The garden centres we supply keep asking for a refillable spray bottle for house plants, so let's do our own. People will keep it on the window sill, fill it at the tap and work it with one hand. Most of the time they want a fine mist. Sometimes they want a jet to knock pests off, and they should be able to switch by hand. They hold it upright and spray leaves above it, so the spray should rise. The nozzle has to come off for cleaning, because hard water and plant feed leave deposits. It should feel like a household object, so no denting when someone picks it up full by the body.

Plan on 300,000 a year. It has to leave the factory complete for €1.20 or less. It should hold at least 550 ml, with no more than 30 ml out of the pump's reach when the bottle stands upright. The shelf bay is 220 mm high, 110 mm wide and 135 mm deep. Keep it under 125 g empty. I want at least 0.9 ml from each squeeze, for no more than 30 N from two fingers in normal spraying. A strong hand will pull 70 N, and nothing may bend for good when it does. It should last 5,000 squeezes, indoors, at 5 to 40 °C.

It mustn't leak when it lies on its side. Our shops also want to sell the bottle with a plain stock cap, so the neck must be the standard 28/400 finish: 27.4 mm over the thread, 6 threads an inch, 10.2 mm high.

---

## What one squeeze has to do

I take 3 bar as the working pressure for a mist, to be confirmed by spraying. Two fingers pull about 40 mm below the trigger's pivot. I draw three cases from the brief:

- **Normal:** 0.9 ml or more, 30 N or less.
- **Hard squeeze:** 70 N with the trigger on its stop.
- **Blocked nozzle:** 70 N against trapped water.

## Where the pressure and the shape come from

| Choice | Taken | Alternative | Why it loses |
|---|---|---|---|
| Pressure | piston pump, one dose a squeeze | air pumped up in the bottle | at 3 bar a flat 1.8 mm floor sees about 0.75 × 0.3 × 45² / 1.8² = 140 MPa; PP yields near 30 |
| Bottle | injection moulded, welded base | blow moulded in one piece | saves a weld, but a melt tube that fits the 25 mm neck stretches 95/25 = 3.8 times, so a stiff, even wall is hard to get |
| Upward spray | separate barrel, tilted 15° | barrel moulded with the pump body | saves a weld, but needs a slanted core beside the square ones |

## Bore, stroke and lever

The cylinder lies level across the head, with a 12 mm bore. The trigger swings 34° and pushes the plunger 9.3 mm, which sweeps π × 6² × 9.3 = 1.05 ml. At the same stroke a 10 mm bore gives only 0.73 ml.

The trigger's ribs push 14 mm below the pivot at the start and 16.4 mm at the end, so the lever falls from 2.9 to 2.4. Water at 3 bar presses with 0.3 × 113 = 34 N. The return spring adds 14 N at rest and 23 N at full stroke, and I estimate seal drag at 3 N. The worst finger force is (34 + 23 + 3) / 2.45 = 24.5 N, or about 27 N with friction at the trigger's ribs and pins. A 14 mm bore would take it to about 32 N, over the limit.

A block beside the cylinder stops the trigger both ways. Its front meets the trigger's heel 0.5 mm before the plunger reaches the cylinder's floor. At 70 N it takes about 70 × 40 / 19 = 150 N. The bottle's rounded shoulder leaves about 6 mm under the trigger's tip at full squeeze.

With a blocked nozzle, 70 N gives 200 N on the plunger. Less the spring, that is 186 / 113 = 1.6 MPa, or 16 bar. The cylinder's 1.4 mm wall then sees about 7 MPa, which PP carries. The seals are the open question: test them at 16 bar, and thicken the lips if they fold.

## Air in, no water out

The bottle must breathe, yet stay tight on its side. The piston seal has two lips, and a 1 mm vent port lies between them at rest. After 3.6 mm of stroke the outer lip has passed the port, and air enters along the plunger. The pumping lip never crosses it.

A 4 mm steel ball is the inlet valve. A soft cone on a light spring is the outlet valve, and it shuts when the fingers let go.

## Mist or jet by one thread

Screwed home, the nozzle covers two tangential grooves in a swirl insert. Water enters the swirl chamber sideways and leaves the 0.6 mm orifice as a cone. Backed off within one turn, the nozzle opens a gap over the grooves and the water leaves as a jet. An O-ring keeps the thread tight through that turn. Further on, the cap comes off for cleaning.

## Clamping the head on a standard neck

A stem closes the pump from below. It carries the ball's seat, the dip tube and a flange. The collar is captive between flange and pump body, and presses the flange on a foam gasket, from 1.5 to 1.1 mm. Its rim stays 1.2 mm above the bottle's step, so it cannot land there before the gasket is flat. Loosened, it turns without the head, so the user can aim the nozzle before tightening.

The ball's seat stands 0.8 mm ahead of the dip tube, which keeps its boss inside the stem's large O-ring step. Two keys stop the stem from turning when the head is twisted on a tight collar.

## The last of the water

The floor rises in the middle and leaves a gutter round it. The dip tube curves forward by 24° and ends in a strainer 2.5 mm above the gutter, on the side to which a user tips the bottle.

## Pieces and how they are made

The volume pays for moulds. To stay within €1.20, the inside threads strip off plain cores instead of unscrewing ones, and colour goes into the resin, so nothing is painted.

| Pieces | Material | Process | What it asks of the shape |
|---|---|---|---|
| Bottle, base | PP | injection moulding, spin welding | open foot for the core, 1.5° draft, tongue with 0.4 mm a side to melt |
| Pump body | PP | injection moulding, side cores | bores square to each other |
| Barrel | PP | injection moulding, ultrasonic welding | spigot with 0.3 mm a side to melt, flange for the horn |
| Collar, nozzle | PP | injection moulding | threads 0.8 and 0.4 mm deep, which strip off plain cores |
| Stem, plunger, trigger, shroud, strainer | PP | injection moulding | draft, thin walls, snaps |
| Piston seal | TPE | injection moulding | no flash on the lips |
| Outlet valve | LDPE | injection moulding | parting clear of the cone |
| Swirl insert | acetal | injection moulding | grooves along the pull |
| Dip tube | LDPE | extruded, cut, bent warm | one bend |
| Gasket | PE foam | die cut | flat ring |
| Two springs | stainless 304 | coiled | closed ends |

Bought: the stainless ball and three nitrile O-rings, 18 × 1.5, 4.5 × 1.5 and 8 × 1 mm.

## Order of assembly

1. Spin weld the base into the bottle and test for leaks.
2. Snap the barrel into its clip and weld it into the riser on the same stroke.
3. Drop in the ball, place the collar, press in the stem with its two O-rings, and fit the gasket.
4. Fit outlet valve, valve spring, nozzle O-ring and swirl insert.
5. Grease the bore; insert return spring and plunger with its seal; snap on the trigger.
6. Add shroud, nozzle, dip tube and strainer, then screw the head on the bottle.

## Verdict on each target

| Target | Verdict |
|---|---|
| 550 ml | met, about 620 ml |
| 30 ml left at most | to be tested; estimate 25 ml upright |
| Bay 220 × 110 × 135 mm | met: 193 high, 95 wide, 118 deep from trigger tip to bottle |
| Under 125 g | met, about 110 g; bottle and base are 420 cm² × 1.8 mm × 0.905 g/cm³ = 68 g of it |
| 0.9 ml a squeeze | 1.05 ml swept; the dose itself isn't shown and must be weighed, as valves and seals may lose 0.15 ml at most |
| 30 N | not shown: about 27 N with friction at 3 bar with greased seals, but pressure and drag are estimates; a dry seal may need 31 N, a miss. Measure both; if the force is over, soften the return spring |
| 70 N | likely missed at 40 °C; first yield estimated at 78 N, in the barrel's neck, an 11% margin that PP loses by then. Thicken the neck, then test |
| 5,000 squeezes; plant feed, 5 to 40 °C | to be tested |
| Rising spray | met, 15° |
| Mist and jet by hand, removable nozzle | adjustment and removal met: 1.25 mm gap in one turn, off after 5.5; spray pattern to be tested |
| No leak on its side; no denting | to be tested |
| 28/400 neck | met: 27.4 mm over the thread, 6 threads an inch, 10.2 mm high |
| 300,000 a year | not shown; the processes suit it, but cavities, cycle times and assembly rate must be worked out |
| €1.20 | not costed; plain thread cores, square side cores, unpainted PP and stock O-rings serve it, but pieces, welding and assembly must be priced before release |

Still to be settled:

- The 70 N margin is too thin, and prising the trigger outward may bend it at about 60 N; its tails need thicker walls.
- The shroud's catches may open at 19 N pushed forward on the rear hem, against about 15 N in use; deeper barbs would hold it better.
- The collar's thread overlaps the neck's by only 0.65 to 0.74 mm a side. If it strips in a tightening test, it needs full depth and an unscrewing core.
- The plunger's mould seam crosses the seal's groove and must be kept free of flash.

design.py (build123d, millimetres) builds the pieces and their assembly, and ends with product, the parts list, where each made piece names the folder of its shop programs. Its other words: bodies: what moves as one, the first standing still; joins: how the copies of a body hold; joints: a tree, each at 0 in the pose drawn; holds_by: the pair that keeps a setting, or hand, or load; flexible: thin and springy; stops: copies that meet at the end of a range; followers: pushed along until they touch; springs: their two ends; order: each copy with the way it comes from, and how far; show: about six seconds of the product at work; set: formed after fitting; comes_out: pulls right out; yearly: how many are made in a year; spec: the ratings, loads, sizes and flows of such a product; lead: screwed in along its way. Part 1 of 2:

FILE: design.py
"""Trigger plant mister, 600 ml."""
import math

from build123d import *


# Draft and fits
DRAFT = 0.6  # the least that the moulds take
PLAY, PRESS, LATCH_MARGIN = 0.1, 0.04, 0.3  # a side in slip fits and in press fits; under a barb
PLUG_RING, SEAT_RING, NOSE_RING = (18, 1.5), (4.5, 1.5), (8, 1)  # stock O-rings: bore and cord
GLAND_DEPTH, GLAND_W, NOSE_GLAND_W = 1.2, 2, 1.4

# Bottle and base: heights from the floor
BOTTLE_R, BOTTLE_DRAFT = 47.5, 1.5
BOTTLE_WALL = 1.8
SEAM_Z, SEAM_BREAK = 9, 0.4
SHOULDER_Z, SHOULDER_R = 108.5, 24
STEP_Z, STEP_R, STEP_ROUND = 119, 19, 1.5
FOOT_R, FLOOR_RISE, TONGUE_WALL = 38.5, 2.5, 1.3  # recessed floor and weld tongue
SPIN_STOCK, SPIN_DEPTH, SPIN_TRAP, SPIN_PILOT = 0.4, 2.7, 1.8, 1.5  # shear joint: what melts a side, over what height, the flash trap under it, the pilot above
DRIVE_RIBS = 6  # for the spin welder

# Neck finish 28/400, 6 threads an inch
NECK_H, NECK_ROOT_R, NECK_CREST_R, NECK_BORE_R, NECK_PITCH = 10.2, 12.55, 13.7, 10.8, 25.4 / 6
NECK_THREAD_Z, NECK_TURNS, NECK_CREST_W = 121.9, 1.25, 0.8
GATE_D, GATE_Z, GATE_T = 21.5, 125.2, 1  # the land in the bore from which the diaphragm gate is drilled
GASKET_T, GASKET_SET, GASKET_R, GASKET_BORE_R = 1.5, 1.1, 12.6, 9.6  # free and squeezed thickness

# Collar: heights from its rim
COLLAR_Z, COLLAR_H, COLLAR_R, COLLAR_TOP_R = 120.2, 14, 15.4, 15.1  # the rim stays clear of the step even on a crushed gasket
COLLAR_LIP, COLLAR_HOLE_R, COLLAR_DRAFT = 1.9, 11.1, 0.8
COLLAR_ROOT_R, COLLAR_CREST_R = 13.85, 13.05  # 28/400 closure thread, 0.8 deep instead of 1.1, the most that strips off a core
RIBS, RIB_R, RIB_TOP_R, RIB_HEIGHTS, RIB_PHASE = 12, 1.3, 16, (9, 5.5), 10

# Pump body: heights from its foot
HEAD_Z, WALL = 134.5, 1.3
RING_R, RING_H, COLUMN_R, COLUMN_H = 14.2, 4, 11.9, 16
PLUG_R, PLUG_STEP_Z, PLUG_GLAND_R, PLUG_RING_Z, DECK_Z, FLANGE_R, FLANGE_T = 10.5, 6.7, 10.3, 8.7, 10.5, 12.5, 2  # the stem
PUMP_Z = 20  # the cylinder lies square to the column, as the side cores must
BORE_R, PUMP_R, FLOOR_X, SPIGOT_R, SPIGOT_L, PORT_R = 6, 7.5, 2.3, 1.9, 3, 1
MOUTH_X, MOUTH_R, LEAD_IN, HOOD_X = -19.5, 6.6, 1, -30  # a square mouth, wider than the seal's lips, under a slanted hood
VENT_X, VENT_R = -9.6, 0.5
RISER_X, RISER_R, RISER_TOP, SEAT_RING_Z, SEAT_Z, BALL_D, LIFT = 6.5, 3, 30, 11.8, 13.2, 4, 1
SEAT_X, KEEPERS, KEEPER_T = 5.7, 4, 1  # the ball's seat stands inside the plug ring's step, on which ribs of the column keep the ring
PIVOT, AXLE_R, AXLE_BORE_R, AXLE_Y, PIN_R, PIN_Y, WEB = (-39.5, 34.5), 2.9, 1, 6.2, 2.2, 8, 2.5
STOP_Y, STOP_FOOT_Z = 8.8, 18.5  # the block that stops the trigger at both ends
BARB_X, BARB_Z, BARB_W, BARB = 5.5, 4.3, 4, 0.5  # four on the stem's plug, which bear on their sills without slack
KEYS, KEY_W, KEY_H, KEY_PLAY, KEY_LEAD = 2, 2, 6.4, 0.05, 0.4  # on the stem's plug, as proud as the barbs
WEB_X, WEB_Y = -32.5, 4.5  # the web's crest and its upper flange
CLIP_X, CLIP_R, CLIP_T, CLIP_LEDGE, CLIP_BITE, CLIP_TOP = -26, 3.6, 2.4, 2.2, 0.5, 4.2  # round the barrel's neck
CATCH_X, CATCH_Z, CATCH_Y = -10, 19, 8.25
TAB_X, TAB_Z, TAB_R, TAB_T = 36.3, 24, 5.5, 2.8
EYE_R, GUSSET = 2.5, 3.2  # hanging hole and the rib under the tab

# Trigger: from its pivot; an arc is (x, z, radius)
HEEL_X, HEEL_Z, TRIGGER_ROUND = 5, -22.8, 2
SWING, TRIGGER_Y, TRIGGER_TAPER, TRIGGER_WALL = 34, 8.4, 3.5, 1.7
FINGER_ARC, KNUCKLE, TRIGGER_BACK = (-124, 35, 125.7), (-2.6, -3, 5.2), ((-0.8, -25), (-14, -39.8), (-30.4, -50.7))
EAR_R, KNUCKLE_TOP, PUSHER, PUSHER_Y = 4.7, 1, (-8.5, -14, 6), 2.4
TAIL, TAIL_ROUND = ((HEEL_X, -9.8), (19, -9.5), (19, -5.5), (9, 1.8)), 5  # the fork's tails, which rest on the stop block

# Plunger, seal and return spring: along the bore from their inner end
PLUNGER_R, WAIST_R, WAIST_END, FLARE_END = 5.9, 4.7, -18, -25
PISTON_X, PLUNGER_FLOOR, POCKET_R, GUIDE_R, GUIDE_END, GUIDE_FLATS = -7.5, 2.4, 3.55, 5.95, -12.5, 11.2
SEAL_L, SEAL_BORE_R, SEAL_STRETCH, SEAL_WAIST_R, LAND_R, LAND_L = 5.6, 4.5, 0.15, 5.7, 5, 1.6
LIP_R, LIP_T, LIP_BEVEL = 6.4, 0.8, 0.4  # both lips stand free over the plunger's lands
RETURN_SPRING = dict(wire=0.8, outer=6, active_coils=28, free_length=57.5)

# Barrel and nozzle: along the spray, from over the riser
AIM, BARREL_Z = 15, 34.7
NOZZLE_FROM, NOZZLE_TIP, NOZZLE_R, NOZZLE_TIP_R, FLUTES = 49.5, 64.8, 8, 6, 8
ORIFICE_R, FACE_AT, NOSE_AT, GLAND_R, STEP_SEAL_R = 0.3, 63.4, 62, 4.85, 4.1
NOSE_PITCH, NOSE_ROOT_R, NOSE_CREST_R, NOSE_CREST_W, NOSE_THREAD_AT, NOSE_TURNS = 1.25, 5.25, 5.73, 0.3, 50.7, 5.5
NOZZLE_ROOT_R, NOZZLE_CREST_R = 5.85, 5.45  # only 0.4 strips off a core, so the thread is fine and long
BARREL_R, CHAMBER_R, PASSAGE_R, BARREL_END, INLET_AT = 3.3, 3, 2, -3.7, -1.5
SHEAR, SHEAR_DEPTH, SHEAR_TRAP, SHEAR_PILOT = 0.3, 1.8, 0.7, 1.3  # shear joint in the riser, laid out like the base's
HORN_R, RISER_LIP_R = 5.8, 4.8  # the flange on which the welder's horn bears, and the thick rim under it
PAD_AT, PAD_L, PAD_W = 45.7, 3, 1.6  # carries the barrel's gate, behind the shroud's front wall
VALVE_AT, VALVE_R, VALVE_T, VALVE_STEM_R, FIN_R, FIN_T, FIN_TOP = 38, 2.4, 1.2, 1, 2.7, 0.9, 7
SWIRL_R, SWIRL_GROOVE, CHANNEL_R, CHANNEL_W = 1.1, 0.6, 1.9, 1.4
INSERT_AT, SHANK_T, CRUSH = 57, 1.3, 0.12  # the swirl insert's shank, a cross whose edges bite into the barrel
VALVE_SPRING = dict(wire=0.25, outer=3, active_coils=14, free_length=14.5)

# Shroud: heights from the body's foot
UPPER_TIER, LOWER_TIER = ((-70, -104.5, 166.6), 9.8, 1.8), ((-32, -62, 106), 11.3, 1.2)
CROWN_R, WIDEST_X, FLANK_R, SHROUD_FRONT, REAR_X, REAR_LEAN = 35, -30, 725, 48.8, 30, 8
HEM_Z, HEM_FRONT, HEM_REAR = 12, ((-43.5, 35), (-43, 31.3), (-14, 12)), ((10, 12), (20, 17.8), (31, 22))
BULGE_R, BULGE_Z, SKIRT_Z, SKIRT_BORE_R, SKIRT_GAPS = 13.4, 19, 4.3, 12.15, (7.85, 7.2)
BULGE_BLEND, SKIRT_ROUND = 2, 1

# Dip tube and strainer
TUBE_D, TUBE_WALL, TUBE_GRIP, SOCKET_TOP, SOCKET_R, SOCKET_RING = 4, 0.7, 6, 7.2, 1.9, 0.04
TUBE_BEND, TUBE_BEND_R, INTAKE_X = 24, 100, -37.5  # the tube curves forward into the floor's gutter
INTAKE_GAP, STRAINER_H, STRAINER_R, SLOTS, SLOT_W, SLOT_H = 2.5, 10.5, 3.3, 6, 0.4, 2.5

SLOT_R, EYELET_R = NOZZLE_ROOT_R + 0.3, PIN_R + 0.15
SEAT_R = SEAT_RING[0] / 2
SEAT_GLAND_R, PLUG_ROOT_R = SEAT_R + GLAND_DEPTH, PLUG_GLAND_R - GLAND_DEPTH
NECK_TOP = STEP_Z + NECK_H
FLANGE_Z = NECK_TOP + GASKET_SET - HEAD_Z
PLUNGER_L = PISTON_X - (PIVOT[0] + PUSHER[0] + PUSHER[2])
SPRING_X = PISTON_X - PLUNGER_L + PLUNGER_FLOOR
RETURN_SPRING["fitted_length"] = FLOOR_X - SPRING_X
VALVE_SPRING["fitted_length"] = INSERT_AT - VALVE_AT - FIN_TOP
STROKE = PUSHER[0] * (math.cos(math.radians(SWING)) - 1) - PUSHER[1] * math.sin(math.radians(SWING))
SEAT_TOP_R, SEAT_BORE_R = 1.85, 1.25  # a cone of 60 degrees
BALL_Z = SEAT_Z - SEAT_TOP_R * math.sqrt(3) + BALL_D
NOSE_THREAD_END = NOSE_THREAD_AT + NOSE_TURNS * NOSE_PITCH
NOSE_LAND_AT = NOSE_THREAD_END + 1.1
CLIP = Plane((CLIP_X, 0, BARREL_Z + (RISER_X - CLIP_X) * math.tan(math.radians(AIM))), x_dir=(0, 1, 0), z_dir=(1, 0, 0))
INTAKE = Location((INTAKE_X, 0, BOTTLE_WALL + INTAKE_GAP), (0, TUBE_BEND, 0))
TUBE_SLANT, TUBE_TANGENT = (RISER_X - INTAKE_X) / math.sin(math.radians(TUBE_BEND)), TUBE_BEND_R * math.tan(math.radians(TUBE_BEND / 2))
TUBE_DROP = HEAD_Z + SOCKET_TOP - (INTAKE * Pos(0, 0, TUBE_SLANT)).position.Z - TUBE_TANGENT
TUBE_RUN = TUBE_SLANT - TUBE_TANGENT - (STRAINER_H - TUBE_GRIP)
UP = (Align.CENTER, Align.CENTER, Align.MIN)
SPRAY = Location((RISER_X, 0, BARREL_Z), (0, AIM - 90, 0))


def lean(length, degrees=DRAFT):
    """How far a wall leans over a length."""
    return length * math.tan(math.radians(degrees))


def turned(*points, at=Location(), mode=Mode.ADD):
    """Revolves an outline of (radius, height) or (radius, height, corner radius) about the z axis of at."""
    with BuildSketch(Plane.XZ) as outline:
        Polygon(*[p[:2] for p in points], align=None)
        for r, z, corner in [p for p in points if len(p) == 3]:
            fillet(outline.vertices().sort_by_distance((r, z, 0))[0], corner)
    add(at * revolve(outline.sketch, Axis.Z, mode=Mode.PRIVATE), mode=mode)


def thread(root_r, crest_r, crest_w, pitch, z, turns, taper):
    """A right-hand ridge with flanks of 30 degrees, sunk a little into its wall; with taper it narrows as it rises."""
    sunk_r = root_r + math.copysign(0.2, root_r - crest_r)
    half = crest_w / 2 + lean(abs(sunk_r - crest_r), 30)
    corners = [(sunk_r, 0, z - half), (crest_r, 0, z - crest_w / 2), (crest_r, 0, z + crest_w / 2), (sunk_r, 0, z + half)]
    ridge = Solid.sweep(Face(Wire.make_polygon(corners)), Edge.make_helix(pitch, pitch * turns, root_r, (0, 0, z), angle=-taper), is_frenet=True)
    return ridge.rotate(Axis.Z, 45)


def flank_gap(crest_w, overlap):
    """How far a nut's ridge lies behind the screw's when their flanks bear."""
    return crest_w + lean(overlap, 30) + 0.02


def bore_r(z):
    """The inside of the bottle's wall at a height."""
    return BOTTLE_R - BOTTLE_WALL - lean(z - SEAM_Z, BOTTLE_DRAFT)


def foot_trap():
    """The rebate in the bottle's rim, which takes the spin weld's flash."""
    r, top = bore_r(SEAM_Z) + 2 * SPIN_STOCK, SEAM_Z + SPIN_TRAP
    return [(r, SEAM_Z), (r - 0.05, top - 0.4), (bore_r(top), top)]


def make_bottle():
    w, side_r = BOTTLE_WALL, BOTTLE_R - lean(SHOULDER_Z - SEAM_Z, BOTTLE_DRAFT)
    foot_r = STEP_R + lean(STEP_Z - SHOULDER_Z, BOTTLE_DRAFT)
    with BuildPart() as bottle:
        turned(*reversed(foot_trap()), (BOTTLE_R, SEAM_Z),
               (side_r, SHOULDER_Z - 0.8, SHOULDER_R), (foot_r, SHOULDER_Z, 1.8), (STEP_R, STEP_Z - 0.2, STEP_ROUND),
               (NECK_ROOT_R, STEP_Z), (NECK_ROOT_R, NECK_TOP, 0.3), (NECK_BORE_R, NECK_TOP),
               (GATE_D / 2, GATE_Z + GATE_T), (GATE_D / 2, GATE_Z), (NECK_BORE_R + 0.15, STEP_Z - w, 1),
               (STEP_R - w, STEP_Z - w - 0.2, 0.5), (foot_r - w, SHOULDER_Z - w, 3.5), (side_r - w, SHOULDER_Z - w - 0.8, SHOULDER_R - w))
        add(thread(NECK_ROOT_R, NECK_CREST_R, NECK_CREST_W, NECK_PITCH, NECK_THREAD_Z, NECK_TURNS, 0))
    return bottle.part


def make_base(welded=True):
    """As moulded, the tongue is wider than the bottle's bore by the stock that the spin weld melts into the trap."""
    w, seat_r, step = BOTTLE_WALL, bore_r(SEAM_Z), SEAM_Z + SPIN_TRAP + SPIN_DEPTH
    top = step + SPIN_PILOT
    stock = [(seat_r + SPIN_STOCK, SEAM_Z), (bore_r(step) + SPIN_STOCK, step), (bore_r(step) - 0.15, step + 0.4), (bore_r(top) - 0.15, top, 0.5)]
    with BuildPart() as base:
        turned((0, FLOOR_RISE), (FOOT_R - 7, FLOOR_RISE, 4), (FOOT_R - 3, 0, 4), (BOTTLE_R - 0.3, 0, 8.3), (BOTTLE_R, SEAM_Z - SEAM_BREAK), (BOTTLE_R - SEAM_BREAK, SEAM_Z),
               *([*foot_trap(), (bore_r(top), top)] if welded else stock), (bore_r(top) - TONGUE_WALL + 0.1, top),
               (seat_r - TONGUE_WALL - 0.2, w, 5), (FOOT_R - 2.5, w, 2.2), (FOOT_R - 6.5, FLOOR_RISE + w, 5.8), (0, FLOOR_RISE + w))
        with BuildSketch(Plane.XY.offset(FLOOR_RISE)):
            with PolarLocations(FOOT_R / 2, DRIVE_RIBS):
                SlotOverall(16, 1.1)
        extrude(amount=-1.6)
    return base.part


def make_collar():
    under_lip = COLLAR_H - COLLAR_LIP
    with BuildPart() as collar:
        turned((0, 0), (RIB_TOP_R + 0.15, 0), (RIB_TOP_R + 0.1, 1.2, 0.5), (COLLAR_R, 1.2), (COLLAR_TOP_R, COLLAR_H, 0.8), (0, COLLAR_H))
        for k, height in enumerate(RIB_HEIGHTS):
            with BuildPart(mode=Mode.PRIVATE) as rib:
                turned((0, 0.5), (RIB_R, 0.5), (RIB_R - 0.1, height, 1), (0, height))
            with PolarLocations(RIB_TOP_R - RIB_R, RIBS, RIB_PHASE + k * 180 / RIBS):
                add(rib.part, rotation=(0, 0, 180))
        with BuildPart(mode=Mode.SUBTRACT):  # the ridge bears on the whole of the neck's, and runs on for tightening
            turned((0, 0), (COLLAR_ROOT_R, 0), (COLLAR_ROOT_R - lean(under_lip, COLLAR_DRAFT), under_lip), (COLLAR_HOLE_R + 0.05, under_lip), (COLLAR_HOLE_R, COLLAR_H), (0, COLLAR_H))
            start = NECK_THREAD_Z - COLLAR_Z - flank_gap(NECK_CREST_W, NECK_CREST_R - COLLAR_CREST_R)
            add(thread(COLLAR_ROOT_R, COLLAR_CREST_R, NECK_CREST_W, NECK_PITCH, start, NECK_TURNS + 0.35, COLLAR_DRAFT), mode=Mode.SUBTRACT)
    return collar.part


def make_gasket():
    with BuildPart() as gasket:
        with BuildSketch():
            Circle(GASKET_R)
            Circle(GASKET_BORE_R, mode=Mode.SUBTRACT)
        extrude(amount=GASKET_T)
    return gasket.part


def tube_socket():
    """The room for an end of the dip tube: a lead-in at the mouth, and a ring that bites."""
    with BuildPart() as socket:
        turned((0, 0), (TUBE_D / 2 + 0.2, 0), (SOCKET_R + 0.03, 0.7), (SOCKET_R, 3), (SOCKET_R - SOCKET_RING, 3.4), (SOCKET_R, 3.5),
               (SOCKET_R - 0.03, TUBE_GRIP), (0, TUBE_GRIP))
    return socket.part


def stem_keys(play=0):
    """The keys that hold the ball's seat in the middle of its gland when the head is twisted, or with play their grooves in the column."""
    with BuildPart() as keys:
        with BuildSketch():
            with PolarLocations(PLUG_R + BARB + play, KEYS):
                Rectangle(WALL, KEY_W + 2 * play, align=(Align.MAX, Align.CENTER))
        extrude(amount=KEY_H + 4 * play, taper=DRAFT)
        chamfer(keys.edges().group_by(Axis.Z)[-1], KEY_LEAD)
    return keys.part


def make_stem():
    under_deck, flange_top, riser, seat = DECK_Z - WALL, FLANGE_Z + FLANGE_T, Pos(RISER_X, 0), Pos(SEAT_X, 0)
    socket_z, seat_foot = SOCKET_TOP - TUBE_GRIP, SEAT_Z - (SEAT_TOP_R - SEAT_BORE_R) * math.sqrt(3)
    land_r, land_z, shoulder_r, shoulder_z = PLUG_GLAND_R - PLAY, PLUG_RING_Z - GLAND_W / 2, SEAT_GLAND_R - PLAY, SEAT_RING_Z - GLAND_W / 2
    with BuildPart() as stem:
        turned((0, DECK_Z), (land_r - 0.02, DECK_Z), (land_r + 0.02, PLUG_STEP_Z + 0.6), (PLUG_R, PLUG_STEP_Z - 0.2),
               (PLUG_R + lean(PLUG_STEP_Z - flange_top), flange_top), (FLANGE_R - 0.05, flange_top), (FLANGE_R, FLANGE_Z), (GASKET_BORE_R + 0.35, FLANGE_Z),
               (GASKET_BORE_R + 0.3, FLANGE_Z - 3), (PLUG_R - 1.45, FLANGE_Z - 3), (PLUG_R - 1.6, PLUG_STEP_Z - 1.5), (PLUG_ROOT_R - 1.1, PLUG_STEP_Z + 0.3), (PLUG_ROOT_R - 1.15, under_deck), (0, under_deck))
        with BuildPart():  # barbs that snap into windows of the column
            turned((PLUG_R - BARB, BARB_Z), (PLUG_R, BARB_Z), (PLUG_R + BARB, BARB_Z + 0.1), (PLUG_R + BARB, BARB_Z + 0.4), (PLUG_R - BARB, BARB_Z + 3))
            with GridLocations(2 * BARB_X, 0, 2, 1):
                Box(BARB_W, 2 * RING_R, DECK_Z, align=UP, mode=Mode.INTERSECT)
        add(stem_keys())
        turned((0, socket_z), (shoulder_r - 0.25, socket_z), (shoulder_r, under_deck), (0, under_deck), at=riser)  # the tube's boss
        turned((PLUG_ROOT_R, land_z), (PLUG_R, land_z), (PLUG_R, DECK_Z), (PLUG_ROOT_R - 0.3, DECK_Z), (PLUG_ROOT_R, DECK_Z - 0.5), mode=Mode.SUBTRACT)  # open step for the plug's O-ring, with a lead-in
        turned((0, under_deck), (shoulder_r, under_deck), (shoulder_r - 0.03, shoulder_z), (SEAT_R, shoulder_z), (SEAT_R, SEAT_Z), (0, SEAT_Z), at=seat)
        turned((0, under_deck), (SEAT_BORE_R - 0.05, under_deck), (SEAT_BORE_R, seat_foot), (SEAT_TOP_R, SEAT_Z), (0, SEAT_Z), at=seat, mode=Mode.SUBTRACT)
        turned((0, socket_z), (SEAT_BORE_R + 0.05, socket_z), (SEAT_BORE_R - 0.05, under_deck), (0, under_deck), at=riser, mode=Mode.SUBTRACT)
        add(Pos(RISER_X, 0, socket_z) * tube_socket(), mode=Mode.SUBTRACT)
        with Locations((VENT_X / 2, 0, DECK_Z)):  # air hole, out of line with the cylinder's vent
            Hole(0.75, WALL)
    return stem.part


PUMP_AXIS = Location((0, 0, PUMP_Z), (0, 90, 0))
LANDING = Plane(Pos(PIVOT[0], 0, PIVOT[1]) * Rot(0, -SWING, 0) * Pos(HEEL_X, 0, 0) * Rot(0, 90, 0))  # the trigger's heel at full stroke
BAR_Z = BALL_Z + BALL_D / 2 + LIFT
RISER_TRAP = [(RISER_R, RISER_TOP - SHEAR_TRAP), (RISER_R + 3 * SHEAR, RISER_TOP - SHEAR_TRAP + 0.1), (RISER_R + 3 * SHEAR, RISER_TOP)]  # takes the weld's flash

def body_cores():
    """The rooms of the pump body that its side cores form: column and lower riser, cylinder, upper riser."""
    riser, seat, ceiling, gland_top, ball_r = Pos(RISER_X, 0), Pos(SEAT_X, 0), COLUMN_H - WALL, SEAT_RING_Z + GLAND_W / 2, BALL_D / 2 + 0.6
    with BuildPart() as column:  # grips the stem's plug; stepped, so that the O-ring is squeezed only past the windows
        turned((0, 0), (PLUG_R + BARB - 0.1, 0), (PLUG_R - PRESS + lean(PLUG_STEP_Z - 1), 1), (PLUG_R - PRESS, PLUG_STEP_Z), (PLUG_GLAND_R + 0.01, PLUG_STEP_Z + 0.8),
               (PLUG_GLAND_R - lean(ceiling - PLUG_RING_Z), ceiling), (0, ceiling))
        add(stem_keys(KEY_PLAY))
        turned((0, MOUTH_X), (PUMP_R, MOUTH_X), (PUMP_R, FLOOR_X + WALL), (0, FLOOR_X + WALL), at=PUMP_AXIS, mode=Mode.SUBTRACT)
        for boss in (riser, seat):
            turned((0, DECK_Z), (SEAT_GLAND_R + WALL - 0.1, DECK_Z), (SEAT_GLAND_R + WALL, ceiling), (0, ceiling), at=boss, mode=Mode.SUBTRACT)
        with BuildSketch(Plane.XY.offset(PLUG_RING_Z + GLAND_W / 2)):  # ribs that keep the plug's O-ring on its step
            with PolarLocations(PLUG_ROOT_R + 2 * PLAY, KEEPERS, 45):
                Rectangle(WALL, KEEPER_T, align=(Align.MIN, Align.CENTER))
        extrude(amount=COLUMN_H - PLUG_RING_Z, taper=-DRAFT, mode=Mode.SUBTRACT)
        turned((0, DECK_Z), (SEAT_GLAND_R + 0.2, DECK_Z), (SEAT_GLAND_R, DECK_Z + 0.5), (SEAT_GLAND_R, gland_top), (ball_r + 0.06, gland_top),
               (ball_r, BAR_Z), (0, BAR_Z), at=seat)
        turned((COLUMN_R - 0.1, 0), (RING_R - 1.1, 0), (RING_R - 1.2, RING_H - WALL - 0.2), (COLUMN_R, RING_H - WALL - 0.2))
        with Locations((VENT_X, 0, DECK_Z)):
            Cylinder(VENT_R, PUMP_Z - BORE_R - DECK_Z + 0.5, align=UP)
    with BuildPart() as cylinder:
        turned((0, HOOD_X), (MOUTH_R + lean(MOUTH_X - HOOD_X), HOOD_X), (MOUTH_R, MOUTH_X), (BORE_R + lean(FLOOR_X - MOUTH_X - LEAD_IN), MOUTH_X + LEAD_IN),
               (BORE_R, FLOOR_X), (SPIGOT_R, FLOOR_X), (SPIGOT_R - 0.2, FLOOR_X - SPIGOT_L), (0, FLOOR_X - SPIGOT_L), at=PUMP_AXIS)
        crown = Pos(0, 0, BORE_R - PORT_R - 0.05) * PUMP_AXIS  # the port lies at the top of the bore, so that air leaves first
        turned((0, FLOOR_X), (PORT_R, FLOOR_X), (PORT_R - 0.05, RISER_X - 2), (0, RISER_X - 2), at=crown)
    with BuildPart() as upper:
        turned((0, BAR_Z), (RISER_R - lean(RISER_TOP - BAR_Z), BAR_Z), *RISER_TRAP, (0, RISER_TOP), at=riser)
        with Locations((SEAT_X, 0, BAR_Z)):  # the bar that limits the ball's lift
            Box(WALL, 3 * RISER_R, 1.5, align=UP, mode=Mode.SUBTRACT)
    return column.part, cylinder.part, upper.part


def clip_neck(ledge):
    """The barrel's section in the clip: round, with two square shoulders."""
    with BuildSketch() as neck:
        Circle(CLIP_R)
        Rectangle(2 * CLIP_R, ledge, align=(Align.CENTER, Align.MIN))
    return neck.sketch


def clip_opening():
    """The neck's room, and the throat between the two jaws with its lead-in."""
    jaw_y = CLIP_R - CLIP_BITE
    side = [(jaw_y, 0), (jaw_y, CLIP_LEDGE + 0.5), (CLIP_R + 0.3, CLIP_TOP)]
    with BuildSketch(CLIP) as opening:
        add(clip_neck(CLIP_LEDGE + PLAY))
        Polygon(*side, *[(-y, z) for y, z in reversed(side)], align=None)
    return opening.sketch


def make_pump_body():
    (px, pz), (tail_x, tail_z), under_barrel, crest = PIVOT, TAIL[1], BARREL_Z - BARREL_R - 1.8, PUMP_Z + PUMP_R
    with BuildPart() as body:
        turned((0, HOOD_X), (PUMP_R, HOOD_X), (PUMP_R, MOUTH_X), (0, MOUTH_X), at=PUMP_AXIS)
        split(bisect_by=LANDING.offset(0.4))
        turned((0, MOUTH_X), (PUMP_R, MOUTH_X), (PUMP_R, FLOOR_X + WALL - 0.2), (0, FLOOR_X + WALL + 0.1), at=PUMP_AXIS)
        turned((0, 0), (RING_R, 0, 0.5), (RING_R, RING_H - 0.2, 0.5), (COLUMN_R, RING_H), (COLUMN_R, COLUMN_H, 1), (0, COLUMN_H + 0.5))
        turned((0, COLUMN_H - 1), (RISER_R + WALL, COLUMN_H - 1), (RISER_R + WALL, RISER_TOP - 4), (RISER_LIP_R, RISER_TOP - 3), (RISER_LIP_R, RISER_TOP), (0, RISER_TOP), at=Pos(RISER_X, 0))
        with BuildSketch(Plane.XZ):  # web to the pivot
            Polygon((RISER_X, PUMP_Z + BORE_R + 0.8), (RISER_X, RISER_TOP - 0.5), (0, under_barrel), (WEB_X, under_barrel + lean(-WEB_X, AIM)),
                    (px, pz + 2), (px, pz - 2), (HOOD_X + 2.4, crest), align=None)
        extrude(amount=WEB / 2, both=True)
        with BuildSketch(Plane.XZ):  # gusset under the tab
            Polygon((RISER_X, COLUMN_H - 1), (COLUMN_R - 1, COLUMN_H - 1), (TAB_X - EYE_R - 1, TAB_Z - 1), (RISER_X, TAB_Z), align=None)
        extrude(amount=GUSSET / 2, both=True)
        with BuildSketch(Plane.XZ):  # flange along the web's upper edge
            Polygon((px, pz + 2.7), (px, pz + 1.2), *[(x, under_barrel + lean(-x, AIM) + dz) for x, dz in ((WEB_X, -1.4), (-6, -1.4), (-6, 0.3), (WEB_X, 0.3))], align=None)
        extrude(amount=WEB_Y, both=True, taper=1)
        with BuildSketch(Plane.XZ):  # the lower one is wider, and ties the stop block to the pivot
            Polygon((px, pz - 1.1), (px, pz - 2.8), (HOOD_X + 2.7, crest - 0.6), (HOOD_X + 5, crest - 3.4), (px + tail_x - 0.5, crest - 3.4),
                    (px + tail_x - 0.5, crest - 0.2), (HOOD_X + 2.7, crest + 1.2), align=None)
        extrude(amount=AXLE_Y - 0.2, both=True, taper=1)
        with BuildSketch(Plane.XZ):  # the barrel's clip
            with Locations((CLIP_X, CLIP.origin.Z + CLIP_TOP)):
                Rectangle(CLIP_T, CLIP_TOP + 7.5, align=(Align.CENTER, Align.MAX))
        extrude(amount=CLIP_R + WALL, both=True, taper=1)
        extrude(clip_opening(), CLIP_T / 2, both=True, mode=Mode.SUBTRACT)
        with BuildSketch(Plane.XZ):  # stop block: the trigger's tails rest on its top, the heel lands on its front
            front = [(LANDING.origin.X + lean(LANDING.origin.Z - z, SWING), z) for z in (pz + tail_z - 0.15, STOP_FOOT_Z)]
            Polygon(*front, (px + tail_x + 1, STOP_FOOT_Z), (px + tail_x, pz + tail_z), align=None)
            offset(amount=lean(TRIGGER_Y - TRIGGER_WALL), kind=Kind.INTERSECTION)
        extrude(amount=STOP_Y, both=True, taper=0.6)
        for side in (1, -1):
            pin = Location((px, 0, pz), (-90 * side, 0, 0))
            turned((0, 0), (AXLE_R, 0), (AXLE_R - 0.1, AXLE_Y), (PIN_R, AXLE_Y), (PIN_R, PIN_Y), (0, PIN_Y), at=pin)
            turned((0, 0), (AXLE_BORE_R, 0), (AXLE_BORE_R + lean(PIN_Y), PIN_Y), (0, PIN_Y), at=pin, mode=Mode.SUBTRACT)
            with BuildSketch(Plane.XY.offset(pz)):  # lead-in on the pin
                Polygon((px - PIN_R - 0.1, side * (AXLE_Y + 0.4)), (px - 0.5, side * (PIN_Y + 0.1)), (px - PIN_R - 0.1, side * (PIN_Y + 0.1)), align=None)
            extrude(amount=PIN_R + 0.1, both=True, mode=Mode.SUBTRACT)
            with BuildSketch(Plane.YZ.offset(CATCH_X)):  # barb for the shroud
                Polygon((side * (PUMP_R - 0.5), CATCH_Z), (side * CATCH_Y, CATCH_Z), (side * CATCH_Y, CATCH_Z + 0.6), (side * (PUMP_R - 0.6), CATCH_Z + 3.2), align=None)
            extrude(amount=2, both=True)
        with BuildSketch(Plane.YZ.offset(TAB_X), mode=Mode.PRIVATE) as tab:
            Polygon((0, TAB_Z - TAB_T / 2 - 0.1), (TAB_R, TAB_Z - TAB_T / 2), (TAB_R, TAB_Z + TAB_T / 2), (0, TAB_Z + TAB_T / 2 + 0.1), align=None)
            fillet(tab.vertices().group_by(Axis.X)[-1], 0.9)
        extrude(tab.sketch + tab.sketch.mirror(Plane.XZ), TAB_X - RISER_X, dir=(-1, 0, 0))
        revolve(tab.sketch, Axis((TAB_X, 0, 0), (0, 0, -1)), 180)
        with Locations((TAB_X, 0, TAB_Z + TAB_T)):
            Hole(EYE_R)
        with Locations((0, 0, BARB_Z)), GridLocations(2 * BARB_X, 0, 2, 1):  # windows for the stem's barbs, under the shroud's skirts
            Box(BARB_W + 0.6, 2 * RING_R, 2, align=UP, mode=Mode.SUBTRACT)
        add(body_cores(), mode=Mode.SUBTRACT)
    return body.part


def trigger_plan(inset):
    """The trigger's width, which narrows toward the front."""
    with BuildPart() as plan:
        with BuildSketch():
            y = TRIGGER_Y - inset
            side = [(HEEL_X + 20, y + lean(20)), (HEEL_X, y), (HEEL_X - 45, y - lean(45, TRIGGER_TAPER))]
            Polygon(*side, *[(x, -y) for x, y in reversed(side)], align=None)
        extrude(amount=70, both=True)
    return plan.part


def trigger_outline():
    with BuildSketch(Plane.XZ) as outline:
        with BuildLine():
            back = ThreePointArc(*TRIGGER_BACK)
            ear = CenterArc((0, 0), EAR_R, 70, 50)
            Polyline(back @ 0, (HEEL_X, HEEL_Z), *TAIL, ear @ 0)
            Polyline(ear @ 1, (-9, KNUCKLE_TOP - 0.2), back @ 1 + (-3, 4), back @ 1)
        make_face()
        fillet(outline.vertices().sort_by_distance((*TAIL[0], 0))[0], TAIL_ROUND)
    return outline.sketch


def trigger_channel():
    with BuildPart() as channel:
        with BuildSketch(Plane.XZ):
            Polygon((-38, -56), (22, -56), (22, 8), (-12, 8), (-12, KNUCKLE_TOP), (KNUCKLE[0], KNUCKLE_TOP), (KNUCKLE[0] - 1, KNUCKLE[1]), (-38, KNUCKLE[1]), align=None)
            with Locations(FINGER_ARC[:2]):
                Circle(FINGER_ARC[2] + TRIGGER_WALL, mode=Mode.SUBTRACT)
            with Locations(KNUCKLE[:2]):
                Circle(KNUCKLE[2] - TRIGGER_WALL)
            Polygon((-12, KNUCKLE_TOP), (KNUCKLE[0] - 1.5, KNUCKLE_TOP), (KNUCKLE[0] - 1.5, KNUCKLE[1]), (22, KNUCKLE[1]), (22, 8), (-12, 8), align=None)
        extrude(amount=TRIGGER_Y + 1, both=True)
        add(trigger_plan(TRIGGER_WALL), mode=Mode.INTERSECT)
        with BuildPart(mode=Mode.SUBTRACT):  # three ribs that push the plunger
            with BuildSketch(Plane.YZ.offset(PUSHER[0] - 1)):
                with Locations((0, PUSHER[1])), GridLocations(PUSHER_Y, 0, 3, 1):
                    Rectangle(1.4, 3 * PUSHER[2])
            extrude(amount=PUSHER[2] + 2, taper=1)
            with Locations((PUSHER[0], 0, PUSHER[1])):
                Cylinder(PUSHER[2], 2 * TRIGGER_Y, rotation=(90, 0, 0), mode=Mode.INTERSECT)
    return channel.part


def make_trigger():
    kx, kz, kr = KNUCKLE
    with BuildPart() as trigger:
        with BuildPart() as blade:  # the fingers' face
            with BuildSketch(Plane.XZ):
                Polygon((-38, -60), (21, -60), (21, kz), (-38, kz), align=None)
                with Locations(FINGER_ARC[:2]):
                    Circle(FINGER_ARC[2], mode=Mode.SUBTRACT)
            extrude(amount=TRIGGER_Y + 1, both=True)
            add(trigger_plan(0), mode=Mode.INTERSECT)
            fillet(blade.edges().filter_by(GeomType.LINE, reverse=True), TRIGGER_ROUND)
        with BuildPart() as knuckle:
            with BuildSketch(Plane.XZ):
                with BuildLine():
                    arc = CenterArc((kx, kz), kr, 135, 130)
                    Polyline(arc @ 0, arc @ 0 - (arc % 0) * 12, (21, 8), (21, kz - kr), arc @ 1)
                make_face()
            extrude(amount=TRIGGER_Y + 1, both=True)
            add(trigger_plan(0), mode=Mode.INTERSECT)
            fillet(knuckle.edges().filter_by(GeomType.LINE, reverse=True), TRIGGER_ROUND - 1)
        extrude(trigger_outline(), TRIGGER_Y + 1, both=True, mode=Mode.INTERSECT)
        add(trigger_channel(), mode=Mode.SUBTRACT)
        Cylinder(EYELET_R, 3 * TRIGGER_Y, rotation=(90, 0, 0), mode=Mode.SUBTRACT)
    return trigger.part


def make_plunger():
    floor, guide = PLUNGER_FLOOR - PLUNGER_L, -SEAL_L - 0.2
    with BuildPart() as plunger:
        turned((0, GUIDE_END), (GUIDE_R + lean(guide - GUIDE_END), GUIDE_END + 0.2), (GUIDE_R, guide - 0.1), (0, guide))
        Box(GUIDE_FLATS, GUIDE_FLATS, PLUNGER_L, mode=Mode.INTERSECT)  # the vent's air passes along the flats
        turned((0, -PLUNGER_L), (3, -PLUNGER_L), (PLUNGER_R, 0.3 - PLUNGER_L, 2), (PLUNGER_R, FLARE_END, 5), (WAIST_R, WAIST_END, 5), (WAIST_R, guide - 1),
               (LAND_R, guide - 1), (LAND_R, LAND_L - SEAL_L), (SEAL_BORE_R, LAND_L - SEAL_L), (SEAL_BORE_R, -LAND_L), (LAND_R, -LAND_L), (LAND_R, -1.2),
               (SEAL_BORE_R, 0), (0, 0))
        turned((0, 0), (POCKET_R, 0), (POCKET_R + lean(floor), floor), (0, floor), mode=Mode.SUBTRACT)
    return plunger.part


def make_piston_seal():
    """Two thin, bevelled lips back to back: the pumping lip at 0, the vent lip behind it. It fits either way round."""
    lip = [(SEAL_BORE_R - SEAL_STRETCH, -LAND_L), (LAND_R + 0.1, -LAND_L), (LIP_R - LIP_T + 0.1, 0), (LIP_R - 0.25, 0), (LIP_R, -LIP_BEVEL), (SEAL_WAIST_R, -LAND_L - 0.7)]
    with BuildPart() as seal:
        turned(*lip, *[(r, -SEAL_L - z) for r, z in reversed(lip)])
    return seal.part


def make_spring(size):
    """The sleeve that the coils sweep at their fitted length."""
    with BuildPart() as spring:
        with BuildSketch():
            Circle(size["outer"] / 2)
            Circle(size["outer"] / 2 - size["wire"], mode=Mode.SUBTRACT)
        extrude(amount=size["fitted_length"])
    return spring.part


def make_return_spring():
    return make_spring(RETURN_SPRING)


def make_valve_spring():
    return make_spring(VALVE_SPRING)


def barrel_cores():
    """The barrel's passage with the valve seat, and the hole up its spigot."""
    seat_r, end = CHAMBER_R - lean(INSERT_AT - VALVE_AT), BARREL_END + WALL
    with BuildPart() as passage:
        turned((0, end), (PASSAGE_R - lean(VALVE_AT - end), end), (PASSAGE_R, VALVE_AT), (seat_r, VALVE_AT + seat_r - PASSAGE_R), (CHAMBER_R, INSERT_AT), (CHAMBER_R, NOSE_AT), (0, NOSE_AT))
    with BuildPart() as inlet:
        turned((0, 0), (PORT_R - 0.2, 0), (PORT_R - 0.2 + lean(30), 30), (0, 30), at=Location((0, 0, INLET_AT), (0, -90, 0)))
    return passage.part, inlet.part


def make_barrel(welded=True):
    """As moulded, its spigot is wider than the riser by the stock that the weld melts into the trap."""
    r, land_r, groove = CHAMBER_R + WALL, GLAND_R - 0.2, NOSE_AT - NOSE_GLAND_W
    step, flange_top = RISER_TOP - SHEAR_TRAP - SHEAR_DEPTH, RISER_TOP + WALL
    foot, stock = step - SHEAR_PILOT, [(RISER_R - PLAY, step - 0.3), (RISER_R + SHEAR, step), (RISER_R + SHEAR, RISER_TOP)]
    with BuildPart() as barrel:
        turned((0, BARREL_END), (BARREL_R - 0.3, BARREL_END, 1), (BARREL_R, 8), (r, VALVE_AT - 2), (r, SHROUD_FRONT - 2), (SLOT_R - 0.2, SHROUD_FRONT - 1.8),
               (SLOT_R - 0.2, SHROUD_FRONT), (NOSE_ROOT_R, SHROUD_FRONT + 0.2), (NOSE_ROOT_R, NOSE_THREAD_END + 0.5), (land_r, NOSE_LAND_AT),
               (land_r, groove), (STEP_SEAL_R, groove), (STEP_SEAL_R, NOSE_AT), (0, NOSE_AT))
        turned((0, foot), (RISER_R - 0.3, foot), (RISER_R - PLAY, foot + 0.3), *([(RISER_R - 0.02, step - 0.5), *RISER_TRAP] if welded else stock),
               (HORN_R, RISER_TOP), (HORN_R, flange_top - 0.1), (RISER_R - 0.3, flange_top), (RISER_R - 0.3, BARREL_Z - 1), (0, BARREL_Z - 1),
               at=SPRAY.inverse() * Pos(RISER_X, 0))  # spigot, and the flange for the welder's horn
        with Locations((SLOT_R - 0.2, 0, PAD_AT)):  # pad for the gate
            Box(2, PAD_W, PAD_L, align=(Align.MAX, Align.CENTER, Align.CENTER))
        with BuildSketch(Plane(SPRAY.inverse() * CLIP.location)):  # the neck that the clip holds
            Circle(2 * CLIP_R)
            add(clip_neck(CLIP_LEDGE), mode=Mode.SUBTRACT)
        extrude(amount=CLIP_T / 2 + PLAY, both=True, mode=Mode.SUBTRACT)
        add(thread(NOSE_ROOT_R, NOSE_CREST_R, NOSE_CREST_W, NOSE_PITCH, NOSE_THREAD_AT, NOSE_TURNS, DRAFT))
        add(barrel_cores(), mode=Mode.SUBTRACT)
    return barrel.part


def make_outlet_valve():
    """Four fins guide it in the barrel; its stem carries the spring and stops on the swirl insert."""
    tip = INSERT_AT - LIFT - VALVE_AT
    with BuildPart() as valve:
        turned((0, -0.6), (PASSAGE_R - 0.6, -0.6), (VALVE_R, VALVE_R - PASSAGE_R), (VALVE_R, VALVE_T), (VALVE_STEM_R + 0.1, VALVE_T), (VALVE_STEM_R - 0.1, tip), (0, tip))
        with BuildSketch(Plane.XY.offset(VALVE_T)):
            with PolarLocations(0, 2, angular_range=180):
                SlotOverall(2 * FIN_R, FIN_T)
        extrude(amount=FIN_TOP - VALVE_T, taper=0.6)
    return valve.part


def make_swirl_insert():
    shank, head = INSERT_AT - NOSE_AT, FACE_AT - NOSE_AT
    with BuildPart() as insert:
        with BuildSketch():  # water passes between the arms of the shank
            with PolarLocations(0, 2, 45, 180):
                SlotOverall(2 * (CHAMBER_R + CRUSH), SHANK_T)
        extrude(amount=shank, taper=0.6)
        turned((0, shank), (CHAMBER_R - 0.4, shank), (CHAMBER_R + 0.4, shank + 2), (CHAMBER_R + 0.4, 0), (0, 0), mode=Mode.INTERSECT)  # lead-in
        turned((0, 0), (GLAND_R - 0.2, 0), (GLAND_R - 0.2, head), (SWIRL_R, head), (SWIRL_R, head - SWIRL_GROOVE), (0, head - SWIRL_GROOVE))
        with BuildSketch():  # two channels through the head
            with PolarLocations(CHANNEL_R, 2):
                Rectangle(CHANNEL_W, CHANNEL_W, align=(Align.MIN, Align.CENTER))
        extrude(amount=head, mode=Mode.SUBTRACT)
        with BuildSketch(Plane.XY.offset(head)):  # tangential grooves
            with PolarLocations(SWIRL_R - SWIRL_GROOVE / 2 - 0.05, 2, 72):
                Rectangle(SWIRL_GROOVE, CHANNEL_R + CHANNEL_W / 2, align=(Align.CENTER, Align.MAX))
        extrude(amount=-SWIRL_GROOVE, mode=Mode.SUBTRACT)
    return insert.part

def make_nozzle():
    length, face, gland = NOZZLE_TIP - NOZZLE_FROM, FACE_AT - NOZZLE_FROM, NOSE_THREAD_END + 0.4 - NOZZLE_FROM
    with BuildPart() as nozzle:
        with BuildSketch(Plane.XZ) as outline:
            with BuildLine():
                RadiusArc((NOZZLE_R, 0), (NOZZLE_TIP_R, length), -75)
                Polyline((NOZZLE_TIP_R, length), (1.6, length), (ORIFICE_R, face + 0.7), (ORIFICE_R, 0), (NOZZLE_R, 0))
            make_face()
            fillet(outline.vertices().sort_by_distance((NOZZLE_TIP_R, length, 0))[0], 0.7)
        revolve(axis=Axis.Z)
        with PolarLocations(NOZZLE_R + 0.35, FLUTES, 10):
            Cone(1.2, 1.8, length, align=UP, mode=Mode.SUBTRACT)
        with BuildPart(mode=Mode.SUBTRACT):  # thread, lead-in for the O-ring, sealing bore
            turned((0, 0), (NOZZLE_ROOT_R, 0), (NOZZLE_ROOT_R - lean(gland), gland), (GLAND_R + 0.3, gland + 0.6), (GLAND_R + lean(face - gland), gland + 1.1), (GLAND_R, face), (0, face))
            start = NOSE_THREAD_AT - NOZZLE_FROM - flank_gap(NOSE_CREST_W, NOSE_CREST_R - NOZZLE_CREST_R)
            add(thread(NOZZLE_ROOT_R, NOZZLE_CREST_R, NOSE_CREST_W, NOSE_PITCH, start, NOSE_TURNS, DRAFT), mode=Mode.SUBTRACT)
    return nozzle.part


def shroud_tier(tier, inset, ahead=0):
    """One storey of the shroud, or with inset the room inside it, which ahead opens to the front."""
    (cx, cz, roof_r), half, edge_r = tier
    edge_r = max(edge_r - inset, 0.5)
    nose = SPRAY * Pos(0, 0, SHROUD_FRONT - inset + ahead)
    front = [(nose * Pos(up, 0)).position for up in (20, -48)]
    with BuildPart() as solid:
        with BuildSketch(Plane.XZ):
            Polygon(*[(p.X, p.Z) for p in front], (REAR_X + lean(TAB_Z, REAR_LEAN) - inset, 1), (REAR_X - lean(50 - TAB_Z, REAR_LEAN) - inset, 50), align=None)
        extrude(amount=half + 1, both=True)
        with Locations((cx, 0, cz)):
            Torus(roof_r - CROWN_R, CROWN_R - inset, rotation=(90, 0, 0), mode=Mode.INTERSECT)
        for side in (1, -1):
            with Locations((WIDEST_X, side * (half - FLANK_R), -1)):
                Cone(FLANK_R - inset, FLANK_R - inset - lean(72, 1), 72, align=UP, mode=Mode.INTERSECT)
        fillet([e for e in solid.edges() if e.center().Z > 5], edge_r)
    return solid.part


def under_hem():
    """All that lies below the shroud's lower edge."""
    with BuildPart() as below:
        with BuildSketch(Plane.XZ) as outline:
            with BuildLine():
                rear = ThreePointArc(*HEM_REAR)
                Polyline(rear @ 1, (60, HEM_REAR[2][1]), (60, -20), (-70, -20), (-70, HEM_FRONT[0][1]), *HEM_FRONT, rear @ 0)
            make_face()
            for corner in (*HEM_FRONT[1:], HEM_REAR[0]):
                fillet(outline.vertices().sort_by_distance((*corner, 0))[0], 4)
        extrude(amount=40, both=True)
    return below.part


def shroud_hull():
    with BuildPart() as hull:
        add([shroud_tier(UPPER_TIER, 0), shroud_tier(LOWER_TIER, 0)])
        turned((0, 0), (BULGE_R + lean(HEM_Z, 1), 0), (BULGE_R - lean(BULGE_Z + 13 - HEM_Z, 1), BULGE_Z + 13, 12.9), (0, BULGE_Z + 13))
        fillet([e for e in hull.edges(Select.NEW) if e.center().Z > 2 and abs(e.center().Y) > 9], BULGE_BLEND)
    return hull.part


def catch_notches():
    with BuildPart() as notches:  # in the front ribs, for the body's barbs
        with Locations((CATCH_X, 0, CATCH_Z - LATCH_MARGIN)):
            Box(4.8, 2 * CATCH_Y + 0.4, 2.9, align=UP)
    return notches.part


def make_shroud():
    with BuildPart() as shroud:
        add(shroud_hull())
        add(under_hem(), mode=Mode.SUBTRACT)
        with BuildPart(mode=Mode.SUBTRACT):
            add([shroud_tier(UPPER_TIER, WALL), shroud_tier(LOWER_TIER, WALL, ahead=5)])
            turned((0, 0), (SKIRT_BORE_R, 0), (SKIRT_BORE_R - lean(BULGE_Z + 11.8), BULGE_Z + 11.8, 11.7), (0, BULGE_Z + 11.8))
        with BuildPart():  # the skirts, which go on upward inside as ribs
            turned((SKIRT_BORE_R - lean(SKIRT_Z), SKIRT_Z), (BULGE_R - 0.25, SKIRT_Z, 0.3), (BULGE_R - 0.15 + lean(60 - HEM_Z), 60), (SKIRT_BORE_R - lean(60), 60))
            for way, gap in zip((-1, 1), SKIRT_GAPS):
                with BuildSketch(Plane.YZ) as opening:  # between the skirts; it rounds their corners
                    side = [(gap + 3, SKIRT_Z - 0.2), (gap, SKIRT_Z), (gap - lean(60, 0.5), SKIRT_Z + 60)]
                    Polygon(*side, *[(-y, z) for y, z in reversed(side)], align=None)
                    fillet(opening.vertices().group_by(Axis.Y)[1], SKIRT_ROUND)
                extrude(amount=way * 20, mode=Mode.SUBTRACT)
            with BuildSketch(Plane.XY.offset(BARREL_Z + BARREL_R)):  # a rib that seats the shroud on the barrel
                with Locations((RISER_X, 0)):
                    Rectangle(0.8, 2 * BARREL_R)
            extrude(amount=10, taper=-0.6)
            with BuildPart(mode=Mode.INTERSECT):
                add([shroud_tier(UPPER_TIER, WALL / 2), shroud_tier(LOWER_TIER, WALL / 2)])
                Cylinder(BULGE_R + 1, HEM_Z, align=UP)
        add(catch_notches(), mode=Mode.SUBTRACT)
        with BuildSketch(Plane(SPRAY * Pos(0, 0, SHROUD_FRONT))):  # slot over the barrel
            Circle(SLOT_R)
            Polygon((0, SLOT_R), (-10, SLOT_R + 0.3), (-10, -SLOT_R - 0.3), (0, -SLOT_R), align=None)
        extrude(amount=3, both=True, mode=Mode.SUBTRACT)
        with BuildSketch(Plane.YZ.offset(REAR_X)):  # notch over the tab
            with Locations((0, TAB_Z + TAB_T / 2 + 0.3)):
                Trapezoid(2 * TAB_R + 0.6, 6, 88.5, align=(Align.CENTER, Align.MAX))
        extrude(amount=3, both=True, mode=Mode.SUBTRACT)
    return shroud.part


def make_dip_tube():
    with BuildPart() as tube:
        with BuildLine(Plane.XZ):
            drop = Line((0, 0), (0, -TUBE_DROP))
            bend = JernArc(drop @ 1, drop % 1, TUBE_BEND_R, -TUBE_BEND)
            Line(bend @ 1, bend @ 1 + (bend % 1) * TUBE_RUN)
        with BuildSketch():
            Circle(TUBE_D / 2)
            Circle(TUBE_D / 2 - TUBE_WALL, mode=Mode.SUBTRACT)
        sweep()
    return tube.part


def strainer_bore():
    seat = STRAINER_H - TUBE_GRIP
    with BuildPart() as bore:
        turned((0, seat), (1.55, seat), (1.45, 1), (0, 1))
        add(Location((0, 0, STRAINER_H), (180, 0, 0)) * tube_socket())
    return bore.part


def make_strainer():
    seat = STRAINER_H - TUBE_GRIP
    with BuildPart() as strainer:
        turned((0, 0), (2.4, 0), (2.6, seat - 1), (STRAINER_R - 0.15, seat), (STRAINER_R, STRAINER_H), (0, STRAINER_H))
        add(strainer_bore(), mode=Mode.SUBTRACT)
        with BuildSketch():
            with PolarLocations(1.3, SLOTS):
                Rectangle(3, SLOT_W + 0.1, align=(Align.MIN, Align.CENTER))
        extrude(amount=SLOT_H, taper=0.5, mode=Mode.SUBTRACT)
    return strainer.part


def make_ball():
    with BuildPart() as ball:
        Sphere(BALL_D / 2)
    return ball.part


def make_o_ring(bore, cord):
    with BuildPart() as ring:
        Torus((bore + cord) / 2, cord / 2)
    return ring.part


head = Pos(0, 0, HEAD_Z)
spray, pump = head * SPRAY, head * PUMP_AXIS

if __name__ == "__main__":
    assembly = Compound(children=[
        Location() * make_bottle(),  # Bottle-1
        Location() * make_base(),  # Base-1
        Pos(0, 0, COLLAR_Z) * make_collar(),  # Collar-1
        head * make_pump_body(),  # Pump body-1
        head * make_stem(),  # Stem-1
        head * Pos(0, 0, PLUG_RING_Z) * make_o_ring(*PLUG_RING),  # Plug O-ring-1
        head * Pos(SEAT_X, 0, SEAT_RING_Z) * make_o_ring(*SEAT_RING),  # Seat O-ring-1
        head * Pos(0, 0, FLANGE_Z - GASKET_T) * make_gasket(),  # Gasket-1
        head * Pos(SEAT_X, 0, BALL_Z) * make_ball(),  # Inlet ball-1
        head * Pos(RISER_X, 0, SOCKET_TOP) * make_dip_tube(),  # Dip tube-1
        INTAKE * make_strainer(),  # Strainer-1
        pump * Pos(0, 0, PISTON_X) * make_plunger(),  # Plunger-1
        pump * Pos(0, 0, PISTON_X) * make_piston_seal(),  # Piston seal-1
        pump * Pos(0, 0, SPRING_X) * make_return_spring(),  # Return spring-1
        head * Pos(PIVOT[0], 0, PIVOT[1]) * make_trigger(),  # Trigger-1
        spray * make_barrel(),  # Barrel-1
        spray * Pos(0, 0, VALVE_AT) * make_outlet_valve(),  # Outlet valve-1
        spray * Pos(0, 0, VALVE_AT + FIN_TOP) * make_valve_spring(),  # Valve spring-1
        spray * Pos(0, 0, NOSE_AT) * make_swirl_insert(),  # Swirl insert-1
        spray * Pos(0, 0, NOSE_AT - NOSE_GLAND_W / 2) * make_o_ring(*NOSE_RING),  # Nozzle O-ring-1
        spray * Pos(0, 0, NOZZLE_FROM) * make_nozzle(),  # Nozzle-1
        head * make_shroud(),  # Shroud-1
    ])


def along(axis, distance):
    return list((axis * Pos(0, 0, distance)).position)


def made(folder, material, finish):
    return {"folder": folder, "material": material, "finish": finish}


def o_ring(bore, cord):
    return {"bought": f"ORING {bore}x{cord}", "material": "rubber NBR", "finish": "black rubber"}


BLUE, BLACK, GREY, NATURAL = "#aedcff plastic", "#17181c plastic", "#4d5661 plastic", "#eeeeea plastic"
AHEAD = [-math.cos(math.radians(AIM)), 0, math.sin(math.radians(AIM))]
UP_TUBE = Plane(INTAKE).z_dir
TOP, BELOW, FRONT = [0, 0, 1], [0, 0, -1], [-1, 0, 0]

product = {
    "name": "Trigger plant mister, 600 ml",
    "yearly": 300000,
    "pieces": {
        "Bottle": made("bottle", "PP", BLUE),
        "Base": made("base", "PP", BLUE) | {"set": True},  # the weld melts and forms its tongue
        "Collar": made("collar", "PP", BLACK),
        "Pump body": made("pump_body", "PP", BLACK),
        "Stem": made("stem", "PP", NATURAL),
        "Plug O-ring": o_ring(*PLUG_RING),
        "Seat O-ring": o_ring(*SEAT_RING),
        "Gasket": made("gasket", "foam", "white foam"),  # closed-cell PE
        "Inlet ball": {"bought": "BALL 4", "material": "stainless steel 304", "finish": "stainless steel"},
        "Dip tube": made("dip_tube", "LDPE", NATURAL) | {"flexible": True},
        "Strainer": made("strainer", "PP", NATURAL),
        "Plunger": made("plunger", "PP", BLACK),
        "Piston seal": made("piston_seal", "TPE", "black rubber"),  # 70 Shore A; runs in silicone grease
        "Return spring": made("return_spring", "stainless steel 304", "stainless steel"),
        "Trigger": made("trigger", "PP", BLACK),
        "Barrel": made("barrel", "PP", BLACK) | {"set": True},  # the weld melts and forms its spigot
        "Outlet valve": made("outlet_valve", "LDPE", NATURAL),
        "Valve spring": made("valve_spring", "stainless steel 304", "stainless steel"),
        "Swirl insert": made("swirl_insert", "acetal (POM)", NATURAL),
        "Nozzle O-ring": o_ring(*NOSE_RING),
        "Nozzle": made("nozzle", "PP", BLACK),
        "Shroud": made("shroud", "PP", GREY),
    },
    "bodies": {
        "bottle": ["Bottle-1", "Base-1"],
        "collar": ["Collar-1"],
        "head": ["Pump body-1", "Stem-1", "Plug O-ring-1", "Seat O-ring-1", "Gasket-1", "Dip tube-1", "Strainer-1", "Barrel-1", "Swirl insert-1", "Nozzle O-ring-1", "Shroud-1"],
        "trigger": ["Trigger-1"],
        "piston": ["Plunger-1", "Piston seal-1", "Return spring-1"],  # the spring's other end stays on the cylinder's floor
        "ball": ["Inlet ball-1"],
        "valve": ["Outlet valve-1", "Valve spring-1"],  # the spring's other end stays on the swirl insert
        "nozzle": ["Nozzle-1"],
    },
    "joins": [
        ["Base-1", "Bottle-1", "weld"],  # spin welded
        ["Stem-1", "Pump body-1", "snap"],  # keyed, and pressed in until its barbs catch
        ["Barrel-1", "Pump body-1", "snap"],  # the clip near the nose
        ["Barrel-1", "Pump body-1", "weld"],  # ultrasonic, in the riser, on the same stroke
        ["Swirl insert-1", "Barrel-1", "press"],
        ["Dip tube-1", "Stem-1", "press"],
        ["Strainer-1", "Dip tube-1", "press"],
        ["Gasket-1", "Stem-1", "press"],  # only stretched over the spigot
        ["Piston seal-1", "Plunger-1", "snap"],  # stretched into its groove
        ["Shroud-1", "Pump body-1", "snap"],
        ["Trigger-1", "Pump body-1", "snap"],  # the fork springs over the pins and then turns freely on them
    ],
